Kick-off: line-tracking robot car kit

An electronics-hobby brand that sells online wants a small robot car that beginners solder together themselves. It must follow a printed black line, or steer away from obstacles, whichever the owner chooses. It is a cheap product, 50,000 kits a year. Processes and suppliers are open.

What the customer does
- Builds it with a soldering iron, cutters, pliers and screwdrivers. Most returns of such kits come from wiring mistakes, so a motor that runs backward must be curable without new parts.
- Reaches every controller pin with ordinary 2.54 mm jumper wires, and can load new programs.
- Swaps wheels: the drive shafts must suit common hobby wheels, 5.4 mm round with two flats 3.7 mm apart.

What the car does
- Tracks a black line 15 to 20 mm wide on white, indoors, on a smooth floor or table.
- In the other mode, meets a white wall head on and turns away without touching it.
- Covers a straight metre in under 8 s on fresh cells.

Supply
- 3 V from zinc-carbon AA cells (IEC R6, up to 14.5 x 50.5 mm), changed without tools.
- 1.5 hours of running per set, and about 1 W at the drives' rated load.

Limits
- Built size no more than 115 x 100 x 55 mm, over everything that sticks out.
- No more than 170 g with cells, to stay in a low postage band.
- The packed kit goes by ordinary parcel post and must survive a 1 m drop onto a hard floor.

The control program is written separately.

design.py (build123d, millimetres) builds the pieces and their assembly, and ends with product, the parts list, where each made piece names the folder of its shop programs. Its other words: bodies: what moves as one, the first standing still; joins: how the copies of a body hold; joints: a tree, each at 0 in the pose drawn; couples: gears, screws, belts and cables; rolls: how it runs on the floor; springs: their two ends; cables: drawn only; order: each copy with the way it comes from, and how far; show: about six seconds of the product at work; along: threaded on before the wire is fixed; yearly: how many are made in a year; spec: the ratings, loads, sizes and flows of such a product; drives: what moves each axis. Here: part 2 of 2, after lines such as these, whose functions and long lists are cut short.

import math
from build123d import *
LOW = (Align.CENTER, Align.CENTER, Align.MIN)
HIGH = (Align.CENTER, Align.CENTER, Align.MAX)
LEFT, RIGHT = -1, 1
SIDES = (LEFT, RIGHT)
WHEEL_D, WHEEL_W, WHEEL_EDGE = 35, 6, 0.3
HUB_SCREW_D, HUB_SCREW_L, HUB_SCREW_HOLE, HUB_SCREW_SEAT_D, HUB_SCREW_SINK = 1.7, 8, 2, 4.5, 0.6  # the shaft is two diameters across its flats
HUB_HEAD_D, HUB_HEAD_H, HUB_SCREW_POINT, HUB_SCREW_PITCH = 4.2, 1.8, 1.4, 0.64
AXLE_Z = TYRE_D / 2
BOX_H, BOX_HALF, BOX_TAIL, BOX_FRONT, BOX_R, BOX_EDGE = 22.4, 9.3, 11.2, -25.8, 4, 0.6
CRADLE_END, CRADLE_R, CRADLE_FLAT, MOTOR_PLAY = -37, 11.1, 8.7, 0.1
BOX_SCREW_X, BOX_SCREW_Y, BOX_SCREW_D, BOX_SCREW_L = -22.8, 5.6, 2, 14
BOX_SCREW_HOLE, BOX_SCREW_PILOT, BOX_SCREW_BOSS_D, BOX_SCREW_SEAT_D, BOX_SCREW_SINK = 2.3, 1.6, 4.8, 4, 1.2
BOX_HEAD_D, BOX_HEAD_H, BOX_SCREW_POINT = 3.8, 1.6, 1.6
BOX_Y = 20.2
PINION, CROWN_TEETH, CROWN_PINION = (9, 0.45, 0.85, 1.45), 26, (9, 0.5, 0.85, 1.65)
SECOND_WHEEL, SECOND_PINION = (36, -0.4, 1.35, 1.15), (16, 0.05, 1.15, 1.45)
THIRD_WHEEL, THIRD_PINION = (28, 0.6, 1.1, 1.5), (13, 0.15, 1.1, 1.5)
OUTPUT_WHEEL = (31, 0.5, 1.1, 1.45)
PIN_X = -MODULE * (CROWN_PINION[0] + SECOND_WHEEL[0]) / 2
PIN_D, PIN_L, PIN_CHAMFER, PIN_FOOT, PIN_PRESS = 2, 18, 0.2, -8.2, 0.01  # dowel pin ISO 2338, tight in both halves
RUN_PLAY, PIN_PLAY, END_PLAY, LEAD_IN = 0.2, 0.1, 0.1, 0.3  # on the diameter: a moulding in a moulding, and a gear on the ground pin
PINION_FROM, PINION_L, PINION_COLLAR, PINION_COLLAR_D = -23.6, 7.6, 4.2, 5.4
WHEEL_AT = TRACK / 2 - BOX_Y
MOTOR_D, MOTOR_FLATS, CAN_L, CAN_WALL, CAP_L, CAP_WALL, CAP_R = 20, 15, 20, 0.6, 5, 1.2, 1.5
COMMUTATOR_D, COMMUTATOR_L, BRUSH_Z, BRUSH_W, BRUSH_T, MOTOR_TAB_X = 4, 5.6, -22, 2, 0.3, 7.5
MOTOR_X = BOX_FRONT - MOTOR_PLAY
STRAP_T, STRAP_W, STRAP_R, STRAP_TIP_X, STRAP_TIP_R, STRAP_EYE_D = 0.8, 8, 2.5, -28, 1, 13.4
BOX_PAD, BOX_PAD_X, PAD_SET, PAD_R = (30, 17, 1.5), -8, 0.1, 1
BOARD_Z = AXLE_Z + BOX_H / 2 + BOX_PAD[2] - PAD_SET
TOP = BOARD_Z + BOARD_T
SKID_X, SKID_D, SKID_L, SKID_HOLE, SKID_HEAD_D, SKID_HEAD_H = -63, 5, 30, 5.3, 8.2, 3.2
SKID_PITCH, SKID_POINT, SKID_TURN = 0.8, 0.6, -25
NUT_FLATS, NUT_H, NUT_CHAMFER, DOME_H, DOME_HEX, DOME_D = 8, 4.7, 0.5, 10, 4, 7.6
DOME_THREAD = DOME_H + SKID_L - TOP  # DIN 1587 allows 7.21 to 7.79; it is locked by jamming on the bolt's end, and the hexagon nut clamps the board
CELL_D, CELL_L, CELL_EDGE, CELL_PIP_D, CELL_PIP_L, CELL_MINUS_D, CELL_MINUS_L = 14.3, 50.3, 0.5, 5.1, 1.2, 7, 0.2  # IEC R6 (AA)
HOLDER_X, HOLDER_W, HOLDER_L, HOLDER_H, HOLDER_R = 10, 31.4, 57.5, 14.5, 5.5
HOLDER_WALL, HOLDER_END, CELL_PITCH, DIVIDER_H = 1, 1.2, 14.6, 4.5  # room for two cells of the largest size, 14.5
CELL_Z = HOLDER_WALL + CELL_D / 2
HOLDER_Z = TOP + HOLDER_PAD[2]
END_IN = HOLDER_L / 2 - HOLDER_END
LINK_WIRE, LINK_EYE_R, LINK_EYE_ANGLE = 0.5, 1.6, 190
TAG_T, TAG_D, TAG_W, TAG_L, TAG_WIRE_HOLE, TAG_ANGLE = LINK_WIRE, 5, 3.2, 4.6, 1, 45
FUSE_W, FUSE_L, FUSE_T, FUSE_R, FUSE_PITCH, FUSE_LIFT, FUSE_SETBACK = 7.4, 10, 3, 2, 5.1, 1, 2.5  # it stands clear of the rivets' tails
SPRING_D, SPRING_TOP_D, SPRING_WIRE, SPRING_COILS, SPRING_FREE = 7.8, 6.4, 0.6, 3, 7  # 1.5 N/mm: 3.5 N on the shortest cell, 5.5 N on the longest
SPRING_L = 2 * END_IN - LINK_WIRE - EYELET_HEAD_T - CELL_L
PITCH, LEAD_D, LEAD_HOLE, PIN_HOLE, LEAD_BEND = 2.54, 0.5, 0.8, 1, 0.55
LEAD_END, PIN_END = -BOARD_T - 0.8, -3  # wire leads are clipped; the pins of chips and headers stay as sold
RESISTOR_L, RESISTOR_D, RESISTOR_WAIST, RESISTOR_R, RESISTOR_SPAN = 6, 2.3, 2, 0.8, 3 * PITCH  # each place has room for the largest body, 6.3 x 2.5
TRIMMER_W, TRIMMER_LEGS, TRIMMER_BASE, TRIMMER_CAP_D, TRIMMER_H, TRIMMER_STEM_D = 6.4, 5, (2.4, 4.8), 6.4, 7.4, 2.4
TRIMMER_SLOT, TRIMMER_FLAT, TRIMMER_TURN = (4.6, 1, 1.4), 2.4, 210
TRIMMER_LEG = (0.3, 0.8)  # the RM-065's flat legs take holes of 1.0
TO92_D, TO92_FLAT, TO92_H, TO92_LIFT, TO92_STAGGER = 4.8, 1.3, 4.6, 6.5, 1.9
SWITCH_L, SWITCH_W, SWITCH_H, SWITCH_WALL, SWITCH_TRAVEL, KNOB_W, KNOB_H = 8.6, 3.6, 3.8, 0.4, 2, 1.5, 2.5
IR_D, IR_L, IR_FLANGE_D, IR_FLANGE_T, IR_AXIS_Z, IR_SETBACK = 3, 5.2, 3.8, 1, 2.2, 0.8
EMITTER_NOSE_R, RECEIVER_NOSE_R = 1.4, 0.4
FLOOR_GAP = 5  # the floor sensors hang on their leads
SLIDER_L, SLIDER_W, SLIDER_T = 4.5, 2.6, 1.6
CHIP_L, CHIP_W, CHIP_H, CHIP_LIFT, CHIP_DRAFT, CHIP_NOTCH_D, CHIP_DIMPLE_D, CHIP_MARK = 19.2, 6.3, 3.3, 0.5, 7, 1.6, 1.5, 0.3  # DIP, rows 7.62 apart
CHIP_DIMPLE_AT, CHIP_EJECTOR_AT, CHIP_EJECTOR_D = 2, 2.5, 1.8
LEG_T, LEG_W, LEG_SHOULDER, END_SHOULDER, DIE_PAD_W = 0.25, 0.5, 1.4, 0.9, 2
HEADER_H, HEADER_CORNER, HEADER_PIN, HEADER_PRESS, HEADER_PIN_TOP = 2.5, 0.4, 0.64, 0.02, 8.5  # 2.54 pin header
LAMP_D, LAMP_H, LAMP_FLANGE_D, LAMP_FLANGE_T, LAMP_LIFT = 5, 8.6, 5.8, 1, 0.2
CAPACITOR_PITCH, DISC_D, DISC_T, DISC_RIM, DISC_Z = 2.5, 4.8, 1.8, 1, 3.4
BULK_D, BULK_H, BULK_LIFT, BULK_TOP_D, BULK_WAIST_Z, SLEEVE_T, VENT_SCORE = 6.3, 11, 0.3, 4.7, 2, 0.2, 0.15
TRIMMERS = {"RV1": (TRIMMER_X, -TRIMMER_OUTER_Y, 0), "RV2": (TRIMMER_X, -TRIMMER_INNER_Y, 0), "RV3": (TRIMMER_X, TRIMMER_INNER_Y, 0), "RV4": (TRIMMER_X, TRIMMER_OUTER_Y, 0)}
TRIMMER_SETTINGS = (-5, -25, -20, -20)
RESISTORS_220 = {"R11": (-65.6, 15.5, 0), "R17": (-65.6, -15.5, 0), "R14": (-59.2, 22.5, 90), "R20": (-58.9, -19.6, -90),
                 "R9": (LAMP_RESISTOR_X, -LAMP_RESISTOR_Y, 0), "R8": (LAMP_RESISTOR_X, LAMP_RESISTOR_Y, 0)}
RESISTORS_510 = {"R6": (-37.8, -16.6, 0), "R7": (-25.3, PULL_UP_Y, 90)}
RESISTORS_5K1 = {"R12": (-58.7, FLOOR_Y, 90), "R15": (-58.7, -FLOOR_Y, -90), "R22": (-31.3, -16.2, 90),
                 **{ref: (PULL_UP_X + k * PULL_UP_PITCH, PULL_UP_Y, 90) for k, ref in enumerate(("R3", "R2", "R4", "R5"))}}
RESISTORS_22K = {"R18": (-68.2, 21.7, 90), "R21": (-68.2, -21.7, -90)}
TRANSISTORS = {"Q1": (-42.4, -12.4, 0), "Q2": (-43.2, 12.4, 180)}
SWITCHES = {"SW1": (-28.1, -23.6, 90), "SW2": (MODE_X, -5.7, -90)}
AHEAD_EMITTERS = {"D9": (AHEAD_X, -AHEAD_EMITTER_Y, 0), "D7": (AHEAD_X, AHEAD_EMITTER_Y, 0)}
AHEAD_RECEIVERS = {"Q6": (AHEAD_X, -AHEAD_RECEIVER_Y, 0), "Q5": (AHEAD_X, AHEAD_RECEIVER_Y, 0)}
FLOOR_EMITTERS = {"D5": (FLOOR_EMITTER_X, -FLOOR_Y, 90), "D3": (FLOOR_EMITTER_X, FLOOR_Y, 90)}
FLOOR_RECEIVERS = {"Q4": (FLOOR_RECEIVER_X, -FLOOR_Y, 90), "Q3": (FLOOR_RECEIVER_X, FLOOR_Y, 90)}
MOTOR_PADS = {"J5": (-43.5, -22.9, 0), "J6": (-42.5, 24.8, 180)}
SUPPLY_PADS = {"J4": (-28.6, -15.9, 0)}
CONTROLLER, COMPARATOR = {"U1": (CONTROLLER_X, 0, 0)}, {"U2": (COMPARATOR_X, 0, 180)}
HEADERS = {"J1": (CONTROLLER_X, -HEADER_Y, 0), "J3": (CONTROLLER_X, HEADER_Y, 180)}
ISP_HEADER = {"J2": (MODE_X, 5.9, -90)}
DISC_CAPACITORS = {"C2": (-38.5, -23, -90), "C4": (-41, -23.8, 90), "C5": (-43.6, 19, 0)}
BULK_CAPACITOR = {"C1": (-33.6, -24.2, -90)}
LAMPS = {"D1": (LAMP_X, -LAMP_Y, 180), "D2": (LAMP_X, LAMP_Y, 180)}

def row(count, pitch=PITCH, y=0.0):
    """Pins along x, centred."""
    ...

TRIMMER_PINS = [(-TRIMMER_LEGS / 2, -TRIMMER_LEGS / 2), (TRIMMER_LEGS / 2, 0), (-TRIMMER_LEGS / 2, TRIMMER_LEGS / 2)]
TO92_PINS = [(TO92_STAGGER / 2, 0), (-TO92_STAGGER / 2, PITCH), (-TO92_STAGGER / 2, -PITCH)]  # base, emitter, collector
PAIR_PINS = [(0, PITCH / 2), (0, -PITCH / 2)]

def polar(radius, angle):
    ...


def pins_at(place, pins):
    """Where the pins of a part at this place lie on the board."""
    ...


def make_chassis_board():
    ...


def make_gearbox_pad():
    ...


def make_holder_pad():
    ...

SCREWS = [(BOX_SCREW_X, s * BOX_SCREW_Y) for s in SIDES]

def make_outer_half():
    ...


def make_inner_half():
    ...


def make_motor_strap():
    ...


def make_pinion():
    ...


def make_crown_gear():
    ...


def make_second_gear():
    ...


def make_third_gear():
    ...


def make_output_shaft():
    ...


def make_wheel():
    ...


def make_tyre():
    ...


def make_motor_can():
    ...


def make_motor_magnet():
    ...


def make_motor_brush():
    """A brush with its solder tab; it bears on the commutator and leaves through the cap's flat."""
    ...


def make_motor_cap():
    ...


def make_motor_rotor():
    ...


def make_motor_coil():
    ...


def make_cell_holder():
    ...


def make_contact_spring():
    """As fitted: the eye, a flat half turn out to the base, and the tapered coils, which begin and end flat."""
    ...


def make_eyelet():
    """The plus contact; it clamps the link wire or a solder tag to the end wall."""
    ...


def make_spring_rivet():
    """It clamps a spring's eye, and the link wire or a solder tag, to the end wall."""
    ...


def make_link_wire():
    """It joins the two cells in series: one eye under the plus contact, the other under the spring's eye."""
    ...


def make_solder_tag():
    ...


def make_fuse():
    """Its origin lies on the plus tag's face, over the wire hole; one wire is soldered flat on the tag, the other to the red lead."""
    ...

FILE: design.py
def make_cell():
    with BuildPart() as cell:
        with Locations((0, 0, CELL_MINUS_L)):
            Cylinder(CELL_D / 2, CELL_L - CELL_PIP_L - CELL_MINUS_L, align=LOW)
        fillet(cell.edges().filter_by(GeomType.CIRCLE), CELL_EDGE)
        Cylinder(CELL_MINUS_D / 2, CELL_MINUS_L, align=LOW)
        Cylinder(CELL_PIP_D / 2, CELL_L, align=LOW)
    return cell.part


# ---------------------------------------------------------------- screws, nuts, pin

def pan_screw(d, length, head_d, head_h, point):
    """A cross-recessed pan head screw; point is the length of its tapered tip."""
    tip = d / 10 if point > d / 2 else d / 2 - point
    with BuildPart() as screw:
        with BuildSketch(Plane.XZ):
            with BuildLine():
                Polyline((0.3 * head_d, head_h), (0, head_h), (0, -length), (tip, -length), (d / 2, point - length), (d / 2, 0), (head_d / 2, 0), (head_d / 2, 0.45 * head_h))
                TangentArc((head_d / 2, 0.45 * head_h), (0.3 * head_d, head_h), tangent=(0, 1))
            make_face()
        revolve(axis=Axis.Z)
        for plane in (Plane.XZ, Plane.YZ):
            with BuildSketch(plane):
                Polygon((-0.3 * head_d, head_h), (-0.1 * head_d, 0.25 * head_h), (0.1 * head_d, 0.25 * head_h), (0.3 * head_d, head_h), align=None)
            extrude(amount=0.07 * head_d, both=True, mode=Mode.SUBTRACT)
    return screw.part


def make_skid_bolt():
    return pan_screw(SKID_D, SKID_L, SKID_HEAD_D, SKID_HEAD_H, SKID_POINT)


def make_hub_screw():
    return pan_screw(HUB_SCREW_D, HUB_SCREW_L, HUB_HEAD_D, HUB_HEAD_H, HUB_SCREW_POINT)


def make_gearbox_screw():
    return pan_screw(BOX_SCREW_D, BOX_SCREW_L, BOX_HEAD_D, BOX_HEAD_H, BOX_SCREW_POINT)


def hexagon(height):
    corner = NUT_FLATS / math.sqrt(3)
    with BuildPart() as blank:
        Cylinder(corner, height, align=LOW)
        chamfer(blank.edges().filter_by(GeomType.CIRCLE), NUT_CHAMFER)
        with BuildSketch():
            RegularPolygon(NUT_FLATS / 2, 6, major_radius=False)
        extrude(amount=height, mode=Mode.INTERSECT)
    return blank.part


def make_skid_nut():
    blank = hexagon(NUT_H)
    with BuildPart() as nut:
        add(blank)
        Hole(SKID_D / 2)
    return nut.part


def make_dome_nut():
    blank = hexagon(DOME_HEX)
    with BuildPart() as nut:
        with BuildSketch(Plane.XZ):
            with BuildLine():
                Polyline((0, DOME_H), (0, DOME_HEX), (DOME_D / 2, DOME_HEX), (DOME_D / 2, DOME_H - DOME_D / 2))
                TangentArc((DOME_D / 2, DOME_H - DOME_D / 2), (0, DOME_H), tangent=(0, 1))
            make_face()
        revolve(axis=Axis.Z)
        add(blank)
        Cylinder(SKID_D / 2, DOME_THREAD, align=LOW, mode=Mode.SUBTRACT)
    return nut.part


def make_gear_pin():
    with BuildPart() as pin:
        Cylinder(PIN_D / 2, PIN_L, align=LOW)
        chamfer(pin.edges().filter_by(GeomType.CIRCLE), PIN_CHAMFER)
    return pin.part


# ---------------------------------------------------------------- parts that the builder forms and solders by hand

def lead(*points):
    """A component's wire through these points."""
    with BuildPart() as wire:
        with BuildLine() as path:
            FilletPolyline(*points, radius=LEAD_BEND) if len(points) > 2 else Line(*points)
        with BuildSketch(Plane(points[0], z_dir=Vector(points[1]) - Vector(points[0]))):
            Circle(LEAD_D / 2)
        sweep(path=path.line)
    return wire.part


def make_resistor():
    x, z, end, r = RESISTOR_SPAN / 2, RESISTOR_D / 2 + END_PLAY, RESISTOR_L / 2, RESISTOR_D / 2
    wire = lead((-x, 0, LEAD_END), (-x, 0, z), (x, 0, z), (x, 0, LEAD_END))
    with BuildPart() as resistor:
        with BuildSketch(Plane.XY.offset(z)):
            with Locations(*row(2, RESISTOR_L - RESISTOR_D)):
                RectangleRounded(RESISTOR_D, RESISTOR_D, RESISTOR_R)
            Rectangle(RESISTOR_L - RESISTOR_D, RESISTOR_WAIST)
            Rectangle(2 * end, r, align=(Align.CENTER, Align.MIN), mode=Mode.INTERSECT)
        revolve(axis=Axis((0, 0, z), (1, 0, 0)))
        add(wire)
    return resistor.part


def make_trimmer_base():
    low, high = TRIMMER_BASE
    with BuildPart() as base:
        with BuildSketch(Plane.XY.offset(low)) as plan:
            Rectangle(TRIMMER_W, TRIMMER_W)
            fillet(plan.vertices().group_by(Axis.X)[-1], 0.45 * TRIMMER_W)
        extrude(amount=high - low)
        with BuildSketch(Plane.XY.offset(LEAD_END)):
            with Locations(*TRIMMER_PINS):
                Rectangle(*TRIMMER_LEG)
        extrude(amount=low - LEAD_END)
        Hole((TRIMMER_STEM_D + END_PLAY) / 2)
    return base.part


def make_trimmer_cap():
    low, high = TRIMMER_BASE
    length, width, depth = TRIMMER_SLOT
    with BuildPart() as cap:
        with Locations((0, 0, high)):
            Cylinder(TRIMMER_CAP_D / 2, TRIMMER_H - high, align=LOW)
            Cylinder(TRIMMER_STEM_D / 2, high - low, align=HIGH)
        with Locations((0, -TRIMMER_FLAT, high)):
            Box(TRIMMER_CAP_D, TRIMMER_CAP_D, TRIMMER_H, align=(Align.CENTER, Align.MAX, Align.MIN), mode=Mode.SUBTRACT)
        fillet(cap.edges().group_by(Axis.Z)[-1], LEAD_IN)
        with Locations((0, 0, low)):
            Cylinder(TRIMMER_STEM_D / 2 + LEAD_D, LEAD_D, align=HIGH)
        with BuildSketch(Plane.XY.offset(TRIMMER_H)):
            Rectangle(length, width)
            Rectangle(width, length / 2)
            with Locations((length / 2 - width / 4, 0)):
                Rectangle(width / 2, 2 * width)
        extrude(amount=-depth, mode=Mode.SUBTRACT)
    return cap.part


def make_transistor():
    legs = [lead((x, y, LEAD_END), (x, y, 1), (0, y / 2, TO92_LIFT - 1), (0, y / 2, TO92_LIFT + 1)) for x, y in TO92_PINS]
    with BuildPart() as transistor:
        with BuildSketch(Plane.XY.offset(TO92_LIFT)):
            Circle(TO92_D / 2)
            with Locations((-TO92_FLAT, 0)):
                Rectangle(TO92_D, TO92_D, align=(Align.MAX, Align.CENTER), mode=Mode.SUBTRACT)
        extrude(amount=TO92_H)
        fillet(transistor.edges().group_by(Axis.Z)[-1], RUN_PLAY)
        add(legs)
    return transistor.part


def make_switch_shell():
    pins = [lead((x, y, LEAD_END), (x, y, SWITCH_WALL)) for x, y in row(3)]
    with BuildPart() as shell:
        Box(SWITCH_L, SWITCH_W, SWITCH_H, align=LOW)
        fillet(shell.edges().filter_by(Axis.Y).group_by(Axis.Z)[-1], SWITCH_WALL)
        with Locations((0, 0, SWITCH_H - SWITCH_WALL)):
            Box(SLIDER_L + SWITCH_TRAVEL, SLIDER_W + END_PLAY, SLIDER_T + END_PLAY, align=HIGH, mode=Mode.SUBTRACT)
            Box(KNOB_W + SWITCH_TRAVEL + 2 * SWITCH_WALL, KNOB_W + RUN_PLAY, SWITCH_WALL, align=LOW, mode=Mode.SUBTRACT)
        add(pins)
    return shell.part


def make_switch_slider():
    with BuildPart() as slider:
        with Locations((0, 0, SWITCH_H - SWITCH_WALL - END_PLAY / 2)):
            Box(SLIDER_L, SLIDER_W, SLIDER_T, align=HIGH)
            Box(KNOB_W, KNOB_W, SWITCH_WALL + KNOB_H, align=LOW)
        chamfer(slider.edges().group_by(Axis.Z)[-1], RUN_PLAY)
    return slider.part


CHIP_SEAM = CHIP_LIFT + CHIP_H / 2


def chip_legs(count):
    """A DIP package's lead frame."""
    y, places = 1.5 * PITCH, row(count // 2)
    with BuildPart() as frame:
        with BuildSketch(Plane.YZ):
            with BuildLine():
                FilletPolyline((-y, PIN_END), (-y, CHIP_SEAM), (y, CHIP_SEAM), (y, PIN_END), radius=LEG_T)
            trace(line_width=LEG_T)
        extrude(amount=CHIP_L, both=True)
        with BuildSketch(Plane.XZ):
            for k, (x, _) in enumerate(places):
                shoulder = END_SHOULDER if count == 16 and k in (0, len(places) - 1) else LEG_SHOULDER
                with Locations((x, CHIP_LIFT)):
                    Rectangle(shoulder, CHIP_H, align=(Align.CENTER, Align.MIN))
                    Rectangle(LEG_W, 2 * CHIP_H, align=(Align.CENTER, Align.MAX))
        extrude(amount=CHIP_W, both=True, mode=Mode.INTERSECT)
        with Locations((0, 0, CHIP_SEAM)):  # the legs meet on one die pad
            Box(2 * places[-1][0], DIE_PAD_W, LEG_T)
    return frame.part


def chip_body(count, ejector_mark):
    legs, top, front = chip_legs(count), CHIP_LIFT + CHIP_H, -CHIP_L / 2
    with BuildPart() as chip:
        with BuildSketch(Plane.XY.offset(CHIP_SEAM)):
            Rectangle(CHIP_L, CHIP_W)
        extrude(amount=CHIP_H / 2, both=True, taper=CHIP_DRAFT)
        with BuildSketch(Plane.XY.offset(top)):
            with Locations((front, 0)):
                Circle(CHIP_NOTCH_D / 2 + CHIP_MARK)
            with Locations((front + CHIP_DIMPLE_AT, -CHIP_W / 4)):
                Circle(CHIP_DIMPLE_D / 2)
            if ejector_mark:
                with Locations((-front - CHIP_EJECTOR_AT, 0)):
                    Circle(CHIP_EJECTOR_D / 2)
        extrude(amount=-CHIP_MARK, mode=Mode.SUBTRACT)
        add(legs, mode=Mode.SUBTRACT)
    return chip.part


def make_controller():
    return chip_body(16, False)


def make_controller_legs():
    return chip_legs(16)


def make_comparator():
    return chip_body(14, True)


def make_comparator_legs():
    return chip_legs(14)


def header_strip(count):
    with BuildPart() as strip:
        with BuildSketch():
            with Locations(*row(count)):
                Rectangle(PITCH, PITCH - 2 * HEADER_CORNER)
                RectangleRounded(PITCH - HEADER_CORNER / 2, PITCH, 1.5 * HEADER_CORNER)
                Rectangle(HEADER_PIN - HEADER_PRESS, HEADER_PIN - HEADER_PRESS, mode=Mode.SUBTRACT)
        extrude(amount=HEADER_H)
    return strip.part


def make_port_header():
    return header_strip(8)


def make_programming_header():
    return header_strip(4)


def make_header_pin():
    with BuildPart() as pin:
        with Locations((0, 0, PIN_END)):
            Box(HEADER_PIN, HEADER_PIN, HEADER_PIN_TOP - PIN_END, align=LOW)
        chamfer(pin.edges().group_by(Axis.Z)[-1], HEADER_PIN / 4)
    return pin.part


def make_lamp():
    leads = [lead((x, y, LEAD_END), (x, y, LAMP_FLANGE_T)) for x, y in row(2)]
    r, shoulder = LAMP_D / 2, LAMP_LIFT + LAMP_H - LAMP_D / 2
    with BuildPart() as lamp:
        with BuildSketch(Plane.XZ):
            with BuildLine():
                Polyline((0, shoulder + r), (0, LAMP_LIFT), (LAMP_FLANGE_D / 2, LAMP_LIFT), (LAMP_FLANGE_D / 2, LAMP_LIFT + LAMP_FLANGE_T), (r, LAMP_LIFT + LAMP_FLANGE_T), (r, shoulder))
                TangentArc((r, shoulder), (0, shoulder + r), tangent=(0, 1))
            make_face()
        revolve(axis=Axis.Z)
        add(leads)
    return lamp.part


def make_disc_capacitor():
    leads = [lead((x, y, LEAD_END), (x, y, DISC_Z)) for x, y in row(2, CAPACITOR_PITCH)]
    with BuildPart() as disc:
        with BuildSketch(Plane.XY.offset(DISC_Z)) as half:
            Polygon((0, -DISC_T / 2), (DISC_D / 4, -DISC_T / 2), (DISC_D / 2, -DISC_RIM / 2), (DISC_D / 2, DISC_RIM / 2), (DISC_D / 4, DISC_T / 2), (0, DISC_T / 2), align=None)
            fillet(half.vertices().group_by(Axis.X)[-1], DISC_RIM / 2)
        revolve(axis=Axis((0, 0, DISC_Z), (0, 1, 0)))
        add(leads)
    return disc.part


def bulk_can(inset):
    """The electrolytic capacitor's can with its crimped waist, set in from the outside of its sleeve."""
    with BuildPart() as can:
        with Locations((0, 0, BULK_LIFT + inset)):
            Cylinder(BULK_D / 2 - inset, BULK_H - 2 * inset, align=LOW)
        fillet(can.edges().filter_by(GeomType.CIRCLE), 3 * SLEEVE_T - inset)
        with Locations((0, 0, BULK_WAIST_Z)):
            Torus(BULK_D / 2 + 2 * SLEEVE_T, 3 * SLEEVE_T + inset, mode=Mode.SUBTRACT)
    return can.part


def make_capacitor_can():
    body, leads = bulk_can(SLEEVE_T), [lead((x, y, LEAD_END), (x, y, BULK_WAIST_Z)) for x, y in row(2, CAPACITOR_PITCH)]
    with BuildPart() as can:
        add([body, *leads])
        with Locations((0, 0, BULK_LIFT + BULK_H - SLEEVE_T)):
            Box(BULK_TOP_D, VENT_SCORE, VENT_SCORE, align=HIGH, mode=Mode.SUBTRACT)
    return can.part


def make_capacitor_sleeve():
    outside, inside = bulk_can(0), bulk_can(SLEEVE_T)
    with BuildPart() as sleeve:
        add(outside)
        add(inside, mode=Mode.SUBTRACT)
        Hole(BULK_TOP_D / 2)
    return sleeve.part


def infrared_part(plane, nose_r, leads):
    """A 3 mm lens that stands on plane, with its formed leads."""
    with BuildPart() as part:
        with BuildSketch(Plane(plane.origin, x_dir=plane.x_dir, z_dir=-plane.y_dir)) as half:
            Polygon((0, 0), (IR_FLANGE_D / 2, 0), (IR_FLANGE_D / 2, IR_FLANGE_T), (IR_D / 2, IR_FLANGE_T), (IR_D / 2, IR_L), (0, IR_L), align=None)
            fillet(half.vertices().group_by(Axis.Y)[-1].sort_by(Axis.X)[-1], nose_r)
        revolve(axis=Axis(plane.origin, plane.z_dir))
        add(leads)
    return part.part


def looking_ahead(nose_r):
    leads = [lead((x, y, LEAD_END), (x, y, IR_AXIS_Z), (-IR_SETBACK - IR_FLANGE_T / 2, y, IR_AXIS_Z)) for x, y in PAIR_PINS]
    return infrared_part(Plane((-IR_SETBACK, 0, IR_AXIS_Z), x_dir=(0, 1, 0), z_dir=(-1, 0, 0)), nose_r, leads)


def looking_down(nose_r):
    base = FLOOR_GAP + IR_L - TOP
    leads = [lead((x, y, 0), (x, y, base - IR_FLANGE_T / 2)) for x, y in PAIR_PINS]
    return infrared_part(Plane((0, 0, base), x_dir=(1, 0, 0), z_dir=(0, 0, -1)), nose_r, leads)


def make_front_emitter():
    return looking_ahead(EMITTER_NOSE_R)


def make_front_receiver():
    return looking_ahead(RECEIVER_NOSE_R)


def make_floor_emitter():
    return looking_down(EMITTER_NOSE_R)


def make_floor_receiver():
    return looking_down(RECEIVER_NOSE_R)


# ---------------------------------------------------------------- assembly

def on_board(places):
    return [Pos(x, y, TOP) * Rot(0, 0, angle) for x, y, angle in places.values()]


GEARBOXES = [Pos(0, side * BOX_Y, AXLE_Z) * Rot(-90 * side, 0, 0) for side in SIDES]  # the right one is the left one turned over
ALONG_X = Plane((0, 0, 0), x_dir=(0, 1, 0), z_dir=(1, 0, 0)).location
MOTORS = [box * Pos(MOTOR_X, 0, 0) * ALONG_X for box in GEARBOXES]
FRONT_CELL_X, REAR_CELL_X, CONTACT_Z = HOLDER_X - CELL_PITCH / 2, HOLDER_X + CELL_PITCH / 2, HOLDER_Z + CELL_Z
LEFT_SEAT, RIGHT_SEAT = -END_IN, END_IN - LINK_WIRE
TO_RIGHT, TO_LEFT = Rot(-90, 0, 0), Rot(90, 0, 0)
TAG_ANGLES = {FRONT_CELL_X: -90, REAR_CELL_X: -90 - TAG_ANGLE}
PLUS_SEATS = [Pos(FRONT_CELL_X, RIGHT_SEAT, CONTACT_Z) * TO_LEFT, Pos(REAR_CELL_X, LEFT_SEAT, CONTACT_Z) * TO_RIGHT]
MINUS_SEATS = [Pos(FRONT_CELL_X, LEFT_SEAT, CONTACT_Z) * TO_RIGHT, Pos(REAR_CELL_X, RIGHT_SEAT, CONTACT_Z) * TO_LEFT]

if __name__ == "__main__":
    inner_half, outer_half, strap, box_screw, gear_pin = make_inner_half(), make_outer_half(), make_motor_strap(), make_gearbox_screw(), make_gear_pin()
    pinion, crown, second, third, shaft = make_pinion(), make_crown_gear(), make_second_gear(), make_third_gear(), make_output_shaft()
    can, cap, magnet, brush, rotor, coil = make_motor_can(), make_motor_cap(), make_motor_magnet(), make_motor_brush(), make_motor_rotor(), make_motor_coil()
    wheel, tyre, hub_screw, box_pad = make_wheel(), make_tyre(), make_hub_screw(), make_gearbox_pad()
    eyelet, spring_rivet, spring, tag, cell = make_eyelet(), make_spring_rivet(), make_contact_spring(), make_solder_tag(), make_cell()
    resistor, transistor, trimmer_base, trimmer_cap = make_resistor(), make_transistor(), make_trimmer_base(), make_trimmer_cap()
    switch_shell, switch_slider = make_switch_shell(), make_switch_slider()
    front_emitter, front_receiver, floor_emitter, floor_receiver = make_front_emitter(), make_front_receiver(), make_floor_emitter(), make_floor_receiver()
    port_header, header_pin, lamp, disc_capacitor = make_port_header(), make_header_pin(), make_lamp(), make_disc_capacitor()
    assembly = Compound(children=[
        Pos(0, 0, BOARD_Z) * make_chassis_board(),  # Chassis board-1
        *[Pos(BOX_PAD_X, side * BOX_Y, BOARD_Z - BOX_PAD[2]) * box_pad for side in SIDES],  # Gearbox pad
        *[box * Rot(180, 0, 0) * inner_half for box in GEARBOXES],  # Inner gearbox half
        *[box * outer_half for box in GEARBOXES],  # Outer gearbox half
        *[box * Pos(x, y, BOX_HALF - BOX_SCREW_SINK) * box_screw for box in GEARBOXES for x, y in SCREWS],  # Gearbox screw
        *[box * Pos(PIN_X, 0, PIN_FOOT) * gear_pin for box in GEARBOXES],  # Gear pin
        *[box * Pos(PINION_FROM, 0, 0) * ALONG_X * pinion for box in GEARBOXES],  # Pinion
        *[box * Pos(PIN_X, 0, 0) * crown for box in GEARBOXES],  # Crown gear
        *[box * second for box in GEARBOXES],  # Second gear
        *[box * Pos(PIN_X, 0, 0) * third for box in GEARBOXES],  # Third gear
        *[box * shaft for box in GEARBOXES],  # Output shaft
        *[box * strap for box in GEARBOXES],  # Motor strap
        *[motor * can for motor in MOTORS],  # Motor can
        *[motor * cap for motor in MOTORS],  # Motor cap
        *[motor * Rot(0, 0, angle) * magnet for motor in MOTORS for angle in (0, 180)],  # Motor magnet
        *[motor * Pos(0, 0, BRUSH_Z) * Rot(0, angle, 0) * brush for motor in MOTORS for angle in (0, 180)],  # Motor brush
        *[motor * rotor for motor in MOTORS],  # Motor rotor
        *[motor * Rot(0, 0, angle) * coil for motor in MOTORS for angle in (0, 120, 240)],  # Motor coil
        *[box * Pos(0, 0, WHEEL_AT) * wheel for box in GEARBOXES],  # Wheel
        *[box * Pos(0, 0, WHEEL_AT) * tyre for box in GEARBOXES],  # Tyre
        *[box * Pos(0, 0, WHEEL_AT + WHEEL_W / 2 - HUB_SCREW_SINK) * hub_screw for box in GEARBOXES],  # Hub screw
        Pos(SKID_X, 0, TOP) * Rot(0, 0, SKID_TURN) * make_skid_bolt(),  # Skid bolt-1
        Pos(SKID_X, 0, BOARD_Z - NUT_H) * make_skid_nut(),  # Skid nut-1
        Pos(SKID_X, 0, DOME_H) * Rot(180, 0, 0) * make_dome_nut(),  # Dome nut-1
        Pos(HOLDER_X, 0, TOP) * Rot(0, 0, 90) * make_holder_pad(),  # Holder pad-1
        Pos(HOLDER_X, 0, HOLDER_Z) * make_cell_holder(),  # Cell holder-1
        *[seat * eyelet for seat in PLUS_SEATS],  # Eyelet
        *[seat * spring for seat in MINUS_SEATS],  # Contact spring
        *[seat * Pos(0, 0, SPRING_WIRE) * spring_rivet for seat in MINUS_SEATS],  # Spring rivet
        Pos(HOLDER_X, END_IN - LINK_WIRE / 2, CONTACT_Z) * TO_RIGHT * make_link_wire(),  # Link wire-1
        *[Pos(x, -HOLDER_L / 2, CONTACT_Z) * TO_LEFT * Rot(0, 0, angle) * tag for x, angle in TAG_ANGLES.items()],  # Solder tag
        Pos(REAR_CELL_X, -HOLDER_L / 2, CONTACT_Z) * TO_LEFT * Rot(0, 0, TAG_ANGLES[REAR_CELL_X]) * Pos(TAG_L, 0, TAG_T) * make_fuse(),  # Fuse-1
        *[seat * Pos(0, 0, SPRING_L) * cell for seat in MINUS_SEATS],  # Cell

        *[at * resistor for at in on_board(RESISTORS_220)],  # Resistor 220R
        *[at * resistor for at in on_board(RESISTORS_510)],  # Resistor 510R
        *[at * resistor for at in on_board(RESISTORS_5K1)],  # Resistor 5k1
        *[at * resistor for at in on_board(RESISTORS_22K)],  # Resistor 22k
        *[at * transistor for at in on_board(TRANSISTORS)],  # Transistor
        *[at * trimmer_base for at in on_board(TRIMMERS)],  # Trimmer base
        *[at * Rot(0, 0, angle) * trimmer_cap for at, angle in zip(on_board(TRIMMERS), TRIMMER_SETTINGS)],  # Trimmer cap
        *[at * switch_shell for at in on_board(SWITCHES)],  # Switch shell
        *[at * Pos(SWITCH_TRAVEL / 2, 0, 0) * switch_slider for at in on_board(SWITCHES)],  # Switch slider
        *[at * front_emitter for at in on_board(AHEAD_EMITTERS)],  # Front emitter
        *[at * front_receiver for at in on_board(AHEAD_RECEIVERS)],  # Front receiver
        *[at * floor_emitter for at in on_board(FLOOR_EMITTERS)],  # Floor emitter
        *[at * floor_receiver for at in on_board(FLOOR_RECEIVERS)],  # Floor receiver
        *[at * make_controller() for at in on_board(CONTROLLER)],  # Controller
        *[at * make_controller_legs() for at in on_board(CONTROLLER)],  # Controller legs
        *[at * make_comparator() for at in on_board(COMPARATOR)],  # Comparator
        *[at * make_comparator_legs() for at in on_board(COMPARATOR)],  # Comparator legs
        *[at * port_header for at in on_board(HEADERS)],  # Port header
        *[at * make_programming_header() for at in on_board(ISP_HEADER)],  # Programming header
        *[at * Pos(x, y) * header_pin for places, count in ((HEADERS, 8), (ISP_HEADER, 4)) for at in on_board(places) for x, y in row(count)],  # Header pin
        *[at * disc_capacitor for at in on_board(DISC_CAPACITORS)],  # Disc capacitor
        *[at * make_capacitor_can() for at in on_board(BULK_CAPACITOR)],  # Capacitor can
        *[at * make_capacitor_sleeve() for at in on_board(BULK_CAPACITOR)],  # Capacitor sleeve
        *[at * lamp for at in on_board(LAMPS)],  # Lamp
    ])


# ---------------------------------------------------------------- product

def made(folder, material, finish, **more):
    return {"folder": folder, "material": material, "finish": finish, **more}


def bought(name, material, finish, grams, **more):
    return {"bought": name, "material": material, "finish": finish, "grams": grams, **more}


def copies(piece, count, first=1):
    return [f"{piece}-{k}" for k in range(first, first + count)]


YELLOW, WHITE, BLACK, EPOXY, RESISTOR_BLUE = "#e3cf3a plastic", "#f1f0ea plastic", "#1d1d20 plastic", "#28282b plastic", "#2f9fd0 plastic"
MOTOR = "brushed DC motor, size 130, 3 V 0.4 W, 4900 rpm, 9 ohm winding, 0.05 A free, knurled spindle"
TRIMMER, SWITCH = "trimmer RM-065 5k 0.1 W", "slide switch SS12D00 with detent, 50 V 0.5 A"
MCU, QUAD = "microcontroller STC8G1K08, DIP-16, 1.9 to 5.5 V", "quad comparator LM339, DIP-14"
HEADER, BULK = "breakaway pin header, 2.54 pitch", "electrolytic capacitor 47 uF 50 V, 6.3 x 11"
UP, DOWN = [0, 0, 1], [0, 0, -1]
NAMES = {LEFT: "left", RIGHT: "right"}
SOLDERED = {"Resistor 220R": RESISTORS_220, "Resistor 510R": RESISTORS_510, "Resistor 5k1": RESISTORS_5K1, "Resistor 22k": RESISTORS_22K,
            "Transistor": TRANSISTORS, "Trimmer base": TRIMMERS, "Switch shell": SWITCHES,
            "Front emitter": AHEAD_EMITTERS, "Front receiver": AHEAD_RECEIVERS, "Floor emitter": FLOOR_EMITTERS, "Floor receiver": FLOOR_RECEIVERS,
            "Controller legs": CONTROLLER, "Comparator legs": COMPARATOR, "Disc capacitor": DISC_CAPACITORS, "Capacitor can": BULK_CAPACITOR, "Lamp": LAMPS}
HEADER_UNITS = [["Port header-1", *copies("Header pin", 8)], ["Port header-2", *copies("Header pin", 8, 9)], ["Programming header-1", *copies("Header pin", 4, 17)]]

bodies, joints, couples, drives, drive_steps = {"chassis": ["Chassis board-1"]}, [], [], [], []
joins = [[copy, "Chassis board-1", "solder"] for piece, places in SOLDERED.items() for copy in copies(piece, len(places))]
joins += [[pin, other, how] for strip, *pins in HEADER_UNITS for pin in pins for other, how in (("Chassis board-1", "solder"), (strip, "press"))]
for n, side in enumerate(SIDES, 1):
    name, out, y = NAMES[side], [0, side, 0], side * BOX_Y
    motor = [f"Motor can-{n}", f"Motor cap-{n}", f"Motor rotor-{n}", *copies("Motor magnet", 2, 2 * n - 1), *copies("Motor brush", 2, 2 * n - 1), *copies("Motor coil", 3, 3 * n - 2)]
    for part, members, x, axis in (("wheel", [f"Output shaft-{n}", f"Wheel-{n}", f"Tyre-{n}", f"Hub screw-{n}"], 0, [0, -1, 0]),
                                   ("third gear", [f"Third gear-{n}"], PIN_X, [0, -1, 0]),
                                   ("second gear", [f"Second gear-{n}"], 0, [0, -1, 0]),
                                   ("crown gear", [f"Crown gear-{n}"], PIN_X, [0, -1, 0]),
                                   ("rotor", [f"Motor rotor-{n}", f"Pinion-{n}", *copies("Motor coil", 3, 3 * n - 2)], MOTOR_X, [side, 0, 0])):
        bodies[f"{name} {part}"] = members
        joints.append({"name": f"{name} {part}", "type": "hinge", "on": "chassis", "moves": f"{name} {part}", "at": [x, y, AXLE_Z], "axis": axis})
    couples += [
        {"follows": f"{name} third gear", "drive": f"{name} wheel", "ratio": -OUTPUT_WHEEL[0] / THIRD_PINION[0], "between": [f"Third gear-{n}", f"Output shaft-{n}"]},
        {"follows": f"{name} second gear", "drive": f"{name} third gear", "ratio": -THIRD_WHEEL[0] / SECOND_PINION[0], "between": [f"Second gear-{n}", f"Third gear-{n}"]},
        {"follows": f"{name} crown gear", "drive": f"{name} second gear", "ratio": -SECOND_WHEEL[0] / CROWN_PINION[0], "between": [f"Crown gear-{n}", f"Second gear-{n}"]},
        {"follows": f"{name} rotor", "drive": f"{name} crown gear", "ratio": CROWN_TEETH / PINION[0], "between": [f"Pinion-{n}", f"Crown gear-{n}"]}]
    # At 3 V the motor (5 mN m/A) stalls at 0.33 A and 1.4 mN m; through 48.2 : 1 at 60% that is 0.04 N m, and 4900 rpm is 610 degrees a second.
    drives.append({"joint": f"{name} wheel", "by": [f"Motor can-{n}", f"Motor rotor-{n}"], "rated": 0.012, "peak": 0.04, "speed": 600, "brake": False})
    joins += [[f"Pinion-{n}", f"Motor rotor-{n}", "press"], [f"Gearbox pad-{n}", "Chassis board-1", "glue"]]  # the pads are sticky on both faces
    joins += [[f"Gear pin-{n}", f"{half} gearbox half-{n}", "press"] for half in ("Inner", "Outer")]
    joins += [[f"Tyre-{n}", f"Wheel-{n}", "snap"]]  # rolled over the rim and held by its own tension
    joins += [[piece, f"{half} gearbox half-{n}", how] for half in ("Inner", "Outer") for piece, how in ((f"Gearbox pad-{n}", "glue"), (f"Motor strap-{n}", "snap"))]
    drive_steps += [
        {"group": f"{name} motor", "steps": [{"put": motor}, {"put": [f"Pinion-{n}"], "from": [1, 0, 0], "travel": 10}]},
        {"group": f"{name} wheel", "steps": [{"put": [f"Wheel-{n}"]}, {"put": [f"Tyre-{n}"], "from": out, "travel": 10}]},
        {"group": f"{name} drive", "steps": [
            {"put": [f"Inner gearbox half-{n}"]},
            *[{"put": [piece], "from": out, "travel": 30} for piece in (f"Gear pin-{n}", f"Crown gear-{n}", f"Second gear-{n}", f"@{name} motor", f"Third gear-{n}", f"Output shaft-{n}", f"Outer gearbox half-{n}")],
            {"put": copies("Gearbox screw", 2, 2 * n - 1), "from": out, "travel": 20},
            {"put": [f"Motor strap-{n}"], "from": [-1, 0, 0], "travel": 30},
            {"put": [f"@{name} wheel"], "from": out, "travel": 10},
            {"put": [f"Hub screw-{n}"], "from": out, "travel": 10},
            {"put": [f"Gearbox pad-{n}"], "from": UP, "travel": 20}]},
        {"put": [f"@{name} drive"], "from": DOWN, "travel": 45}]

for n, (name, (x, y, angle)) in enumerate(zip(("power switch", "mode switch"), SWITCHES.values()), 1):
    bodies[name] = [f"Switch slider-{n}"]
    joints.append({"name": name, "type": "slide", "on": "chassis", "moves": name, "at": [x, y, TOP + SWITCH_H], "axis": [0, -angle // 90, 0], "range": [0, SWITCH_TRAVEL],
                   "holds_by": [f"Switch slider-{n}", f"Switch shell-{n}"]})
for n, (name, (x, y, _), setting) in enumerate(zip(("left front", "left floor", "right floor", "right front"), TRIMMERS.values(), TRIMMER_SETTINGS), 1):
    bodies[f"{name} trimmer"] = [f"Trimmer cap-{n}"]
    joints.append({"name": f"{name} trimmer", "type": "hinge", "on": "chassis", "moves": f"{name} trimmer", "at": [x, y, TOP + TRIMMER_H], "axis": UP,
                   "range": [-TRIMMER_TURN / 2 - setting, TRIMMER_TURN / 2 - setting], "holds_by": [f"Trimmer cap-{n}", f"Trimmer base-{n}"]})

joins += [["Holder pad-1", "Chassis board-1", "glue"], ["Holder pad-1", "Cell holder-1", "glue"], *[[rivet, "Cell holder-1", "stake"] for rivet in copies("Eyelet", 2) + copies("Spring rivet", 2)],
          *[[cell_copy, "Cell holder-1", "snap"] for cell_copy in copies("Cell", 2)]]
joins += [[f"Spring rivet-{n}", f"Contact spring-{n}", "stake"] for n in (1, 2)]
joins += [["Fuse-1", "Solder tag-2", "solder"]]

BATTERY_WIRE, MOTOR_WIRE = 1.3, 0.9
SLACK_Y, SLACK_R = 5, 3.5  # the loop in each black motor lead


def cable(d, colour, *points):
    return {"d": d, "finish": colour, "through": [["chassis", list(point), list(way)] for point, way in points]}


def battery_leads():
    (minus, plus), y = pins_at(SUPPLY_PADS["J4"], PAIR_PINS), -HOLDER_L / 2 - TAG_T
    starts = ((TAG_L, 0), (TAG_L + FUSE_PITCH, FUSE_LIFT + FUSE_T / 2))  # the black lead starts at its tag, the red one at the fuse's free wire
    black, red = [(x + polar(reach, angle)[0], y - out, CONTACT_Z + polar(reach, angle)[1]) for (x, angle), (reach, out) in zip(TAG_ANGLES.items(), starts)]
    return [cable(BATTERY_WIRE, "black plastic", (black, (-0.5, -1, -0.2)), ((-1.5, -32, TOP + 3), (-1, 0.1, 0)), ((-10.2, -22, TOP + 4.5), (-0.5, 1, 0.1)), ((-20, -14.6, TOP + 5.5), (-1, 0.1, 0)), ((*minus, TOP), (-0.4, 0, -1))),
            cable(BATTERY_WIRE, "#d3163a plastic", (red, (-1, 0.1, -0.5)), ((3, -30.3, TOP + 1.2), (-1, 0, 0)), ((-6.6, -28.2, TOP + 1.4), (-0.6, 1, 0.1)), ((-11, -19, TOP + 2.6), (-0.7, 1, 0.2)), ((-20, -14, TOP + 4), (-1, -0.1, 0)), ((*plus, TOP), (-0.5, -0.3, -1)))]


def motor_leads():
    """Each lead reaches either tab, so that the two can be swapped on a motor that runs backward; the black one's slack lies in a loop between the motors."""
    leads = []
    for side, place in zip(SIDES, MOTOR_PADS.values()):
        tab_x, tab_y = MOTOR_X + BRUSH_Z, side * (BOX_Y - MOTOR_FLATS / 2 - BRUSH_T)
        plus, minus = pins_at(place, PAIR_PINS)
        loop_x, loop_z = tab_x + 2 * SLACK_R, AXLE_Z + MOTOR_TAB_X
        round_x, outside, under = tab_x + 1.5, side * (BOX_Y + CRADLE_FLAT + STRAP_T + MOTOR_WIRE / 2), AXLE_Z - MOTOR_D / 2 - MOTOR_WIRE
        leads += [cable(MOTOR_WIRE, "#d3163a plastic", ((*plus, BOARD_Z), (-0.4, side, -0.8)), ((round_x, side * 27.5, AXLE_Z + 8.5), (0, side, -1)), ((round_x, outside, AXLE_Z), (0, 0, -1)),
                        ((round_x, side * 27.5, AXLE_Z - 8.5), (0, -side, -1)), ((round_x, side * BOX_Y, under), (0, -side, 0)), ((tab_x, tab_y, AXLE_Z - MOTOR_TAB_X), (-0.2, -side * 0.2, 1))),
                  cable(MOTOR_WIRE, "black plastic", ((*minus, BOARD_Z), (0.6, -side, -0.8)), ((-41, side * 19, BOARD_Z - 1.7), (0, -side, 0)), ((loop_x, side * SLACK_Y, loop_z), (0, -side, 0)),
                        ((loop_x - SLACK_R, side * (SLACK_Y - SLACK_R), loop_z), (-1, 0, 0)), ((tab_x, side * SLACK_Y, loop_z), (0, side, 0)), ((tab_x, tab_y, loop_z), (0, side, 0)))]
    return leads


product = {
    "name": "Line-tracking robot car kit",
    "yearly": 50000,
    "pieces": {
        "Chassis board": made("chassis_board", "FR4", "#2b6ea6 plastic"),  # blue solder mask
        "Gearbox pad": made("gearbox_pad", "foam", "white"),
        "Holder pad": made("holder_pad", "foam", "white"),
        "Inner gearbox half": made("inner_gearbox_half", "ABS", YELLOW),
        "Outer gearbox half": made("outer_gearbox_half", "ABS", YELLOW),
        "Pinion": made("pinion", "acetal (POM)", WHITE),
        "Crown gear": made("crown_gear", "acetal (POM)", WHITE),
        "Second gear": made("second_gear", "acetal (POM)", WHITE),
        "Third gear": made("third_gear", "acetal (POM)", WHITE),
        "Output shaft": made("output_shaft", "acetal (POM)", WHITE),
        "Motor strap": made("motor_strap", "TPU", "clear", flexible=True),
        "Wheel": made("wheel", "ABS", BLACK),
        "Tyre": made("tyre", "silicone", "#cf3a22 rubber"),
        "Cell holder": made("cell_holder", "ABS", "#ecebf0 plastic"),
        "Link wire": made("link_wire", "brass C260", "tin"),
        "Solder tag": made("solder_tag", "brass C260", "tin"),
        "Contact spring": bought(f"AA battery contact spring with rivet eye, conical, wire {SPRING_WIRE}, free length {SPRING_FREE}", "spring steel", "nickel", 0.2),
        "Eyelet": bought("tubular rivet 2.5 x 3, wide domed head", "brass C260", "brass", 0.2, set=True),
        "Spring rivet": bought("tubular rivet 2.5 x 3.5", "brass C260", "brass", 0.1, set=True),
        "Fuse": bought("resettable fuse, radial leads, holds 0.9 A, trips at 1.8 A, 30 V, at most 0.25 ohm", "epoxy", "#d9a521 plastic", 0.4),
        "Cell": {"bought": "CELL AA", "finish": "#0b8a55 paint", "grams": 17},  # zinc-carbon
        "Gear pin": {"bought": f"ISO2338 {PIN_D}x{PIN_L}"},
        "Gearbox screw": {"bought": f"TAPPING {BOX_SCREW_D}x{BOX_SCREW_L}"},
        "Hub screw": bought("tapping screw 1.7 x 8, wide head", "steel", "blackened steel", 0.2,  # its formed thread locks it; the shaft's flats carry the torque
                            threads=[{"male": True, "d": HUB_SCREW_D, "pitch": -HUB_SCREW_PITCH, "from": [0, 0, 0], "to": [0, 0, -HUB_SCREW_L]}]),
        "Skid bolt": bought("cross-recessed screw M5 x 30, small pan head", "steel", "nickel", 5.3, threads=[{"male": True, "d": SKID_D, "pitch": SKID_PITCH, "from": [0, 0, 0], "to": [0, 0, -SKID_L]}]),
        "Skid nut": {"bought": "ISO4032 M5", "finish": "nickel"},
        "Dome nut": bought("dome nut M5, deep thread", "steel", "nickel", 2.3, threads=[{"male": False, "d": SKID_D, "pitch": SKID_PITCH, "from": [0, 0, 0], "to": [0, 0, DOME_THREAD]}]),
        "Motor can": bought(MOTOR, "steel", "zinc steel", 5.8),
        "Motor cap": bought(MOTOR, "PA6", "#c8405a plastic", 1.1),
        "Motor magnet": bought(MOTOR, "ferrite", "#3a3a3c paint", 1.9),
        "Motor brush": bought(MOTOR, "phosphor bronze", "brass", 0.1),
        "Motor rotor": bought(MOTOR, "steel", "steel", 5.2),
        "Motor coil": bought(MOTOR, "copper", "copper", 0.5),
        "Resistor 220R": bought("metal film resistor 220R 0.25 W", "ceramic", RESISTOR_BLUE, 0.1),
        "Resistor 510R": bought("metal film resistor 510R 0.25 W", "ceramic", RESISTOR_BLUE, 0.1),
        "Resistor 5k1": bought("metal film resistor 5k1 0.25 W", "ceramic", RESISTOR_BLUE, 0.1),
        "Resistor 22k": bought("metal film resistor 22k 0.25 W", "ceramic", RESISTOR_BLUE, 0.1),
        "Transistor": bought("PNP transistor SS8550 TO-92, 25 V 1.5 A", "epoxy", EPOXY, 0.2),
        "Trimmer base": bought(TRIMMER, "phenolic", "#1f5596 plastic", 0.25),
        "Trimmer cap": bought(TRIMMER, "PA6", WHITE, 0.1),
        "Switch shell": bought(SWITCH, "steel", "nickel", 0.3),
        "Switch slider": bought(SWITCH, "PA6", BLACK, 0.05),
        "Front emitter": bought("infrared LED 3 mm 940 nm 20 mA, leads bent", "epoxy", "clear", 0.1),
        "Front receiver": bought("infrared phototransistor 3 mm, leads bent", "epoxy", BLACK, 0.1),
        "Floor emitter": bought("infrared LED 3 mm 940 nm 20 mA", "epoxy", "clear", 0.15),
        "Floor receiver": bought("infrared phototransistor 3 mm", "epoxy", BLACK, 0.15),
        "Controller": bought(MCU, "epoxy", EPOXY, 0.7),
        "Controller legs": bought(MCU, "copper", "tin", 0.3),
        "Comparator": bought(QUAD, "epoxy", EPOXY, 0.7),
        "Comparator legs": bought(QUAD, "copper", "tin", 0.3),
        "Port header": bought(HEADER, "PBT-GF30", EPOXY, 0.2),
        "Programming header": bought(HEADER, "PBT-GF30", EPOXY, 0.1),
        "Header pin": bought(HEADER, "brass C260", "tin", 0.04),
        "Disc capacitor": bought("ceramic disc capacitor 100 nF 50 V", "ceramic", "#b9572c plastic", 0.1),
        "Capacitor can": bought(BULK, "aluminium", "aluminium", 0.5),
        "Capacitor sleeve": bought(BULK, "PVC", BLACK, 0.05),
        "Lamp": bought("red LED 5 mm 20 mA", "epoxy", "#e0142c plastic", 0.3),
    },
    "bodies": bodies,
    "joins": joins,
    "joints": joints,
    "couples": couples,
    "drives": drives,
    "springs": [{"copy": f"Contact spring-{n}", "from": ["chassis", [x, y, CONTACT_Z]], "to": ["chassis", [x, y + way * SPRING_L, CONTACT_Z]]}
                for n, x, y, way in ((1, FRONT_CELL_X, LEFT_SEAT, RIGHT), (2, REAR_CELL_X, RIGHT_SEAT, LEFT))],
    "rolls": {"along": [-1, 0, 0], "wheels": [["left wheel", "Tyre-1"], ["right wheel", "Tyre-2"]]},
    # One rail, 3 V from two AA cells; red and black leads reach J4. On a level floor each motor takes 0.075 A and the board 0.034 A: 0.184 A in all.
    # With both motors starting or stalled it is 0.6 A, and fresh zinc-carbon cells (0.4 ohm each) behind the fuse (0.25 ohm) sag to 2.4 V; the controller runs down to 1.9 V.
    # The cells give 0.3 Ah, or 1.5 h after the fuse's share, before the rail is down to 2.1 V. The trimmers are set to about a tenth of the rail, inside U2's input range.
    # SW1 lies in the plus line and stops both drives; it switches the running current and only carries the brief starting peak,
    # for at a wall the tyres slip (0.01 N m) long before the motors stall.
    # A resettable fuse between the plus tag and the red lead limits a short circuit. The kit has no regulator or flywheel diodes; 100 nF lies across each motor.
    # Left motor: Q1 from controller pin P1.0, leads from J5. Right motor: Q2 from P3.3, leads from J6. Each runs forward only, and a red lamp lights with it.
    # Four infrared pairs reach the controller through comparator U2: left floor P3.4, left front P3.5, right front P3.6, right floor P3.7.
    # Each receiver feeds its load to ground, so its signal rises from 0 V. The left pins go low on a reflection, the right ones high.
    # Mode switch SW2 grounds either the two floor emitters or the two front ones; P5.5, pulled up, reads the floor side, which is low in line mode.
    # No brakes, encoders or fans.
    # The controller's program, which stops one wheel to steer, is loaded through J2 and is no part of this design.
    "cables": [*battery_leads(), *motor_leads()],
    "order": [
        {"put": ["Chassis board-1"]},
        *[{"put": copies("Resistor 5k1", len(RESISTORS_5K1))[k::2], "from": UP, "travel": 15} for k in (0, 1)],
        *[{"put": copies(piece, len(SOLDERED[piece])), "from": UP, "travel": 15} for piece in ("Resistor 22k", "Resistor 220R", "Resistor 510R", "Front emitter", "Front receiver", "Disc capacitor", "Lamp", "Transistor")],
        *[{"put": unit, "from": UP, "travel": 15} for unit in (["Controller-1", "Controller legs-1"], ["Comparator-1", "Comparator legs-1"], *HEADER_UNITS, ["Capacitor can-1", "Capacitor sleeve-1"])],
        *[{"put": [f"Switch shell-{n}", f"Switch slider-{n}"], "from": UP, "travel": 15} for n in (1, 2)],
        *[{"put": [f"Trimmer base-{n}", f"Trimmer cap-{n}"], "from": UP, "travel": 15} for n in (1, 2, 3, 4)],
        {"put": ["Skid bolt-1"], "from": UP, "travel": 45},
        {"put": ["Skid nut-1"], "from": DOWN, "travel": 35},
        {"put": ["Dome nut-1"], "from": DOWN, "travel": 12},
        {"put": copies("Floor emitter", 2) + copies("Floor receiver", 2), "from": DOWN, "travel": 35},
        {"group": "holder", "steps": [
            {"put": ["Cell holder-1"]},
            {"put": ["Link wire-1"], "path": [[0, -3, 0], [0, 0, 15]]},
            {"put": copies("Solder tag", 2), "from": [0, -1, 0], "travel": 10},
            *[{"put": [f"{piece}-{n}"], "path": [[0, way * inward, 0], [0, 0, 15]]}
              for piece, way in (("Contact spring", 3), ("Spring rivet", 8), ("Eyelet", -5)) for n, inward in ((1, RIGHT), (2, LEFT))],
            {"put": ["Fuse-1"], "from": [0, -1, 0], "travel": 10},
            {"put": ["Holder pad-1"], "from": DOWN, "travel": 5}]},
        {"put": ["@holder"], "from": UP, "travel": 20},
        *drive_steps,  # the gears are greased, and the six leads are soldered to the board before the drives cover their pads
        {"put": ["Cell-1"], "path": [[3, 0, 4], [0, 0, 16]]},
        {"put": ["Cell-2"], "path": [[-0.1, 0, 2], [-0.45, 0, 2], [-1.6, 0, 5], [0, 0, 10]]},
    ],
    "show": [
        {"move": {"left floor trimmer": 30, "right floor trimmer": 30}, "seconds": 0.6},
        {"move": {"power switch": SWITCH_TRAVEL}, "seconds": 0.4},
        {"light": True, "seconds": 0.3},
        {"move": {"roll": 300}, "seconds": 2, "steady": True},
        {"move": {"mode switch": SWITCH_TRAVEL, "left front trimmer": 30, "right front trimmer": 30}, "seconds": 0.7},
        {"move": {"roll": 600}, "seconds": 2, "steady": True},
    ],
    "spec": {"size": [104, 87, 49], "grams": 145, "volts": 3, "watts": 1, "run_hours": 1.5},
}
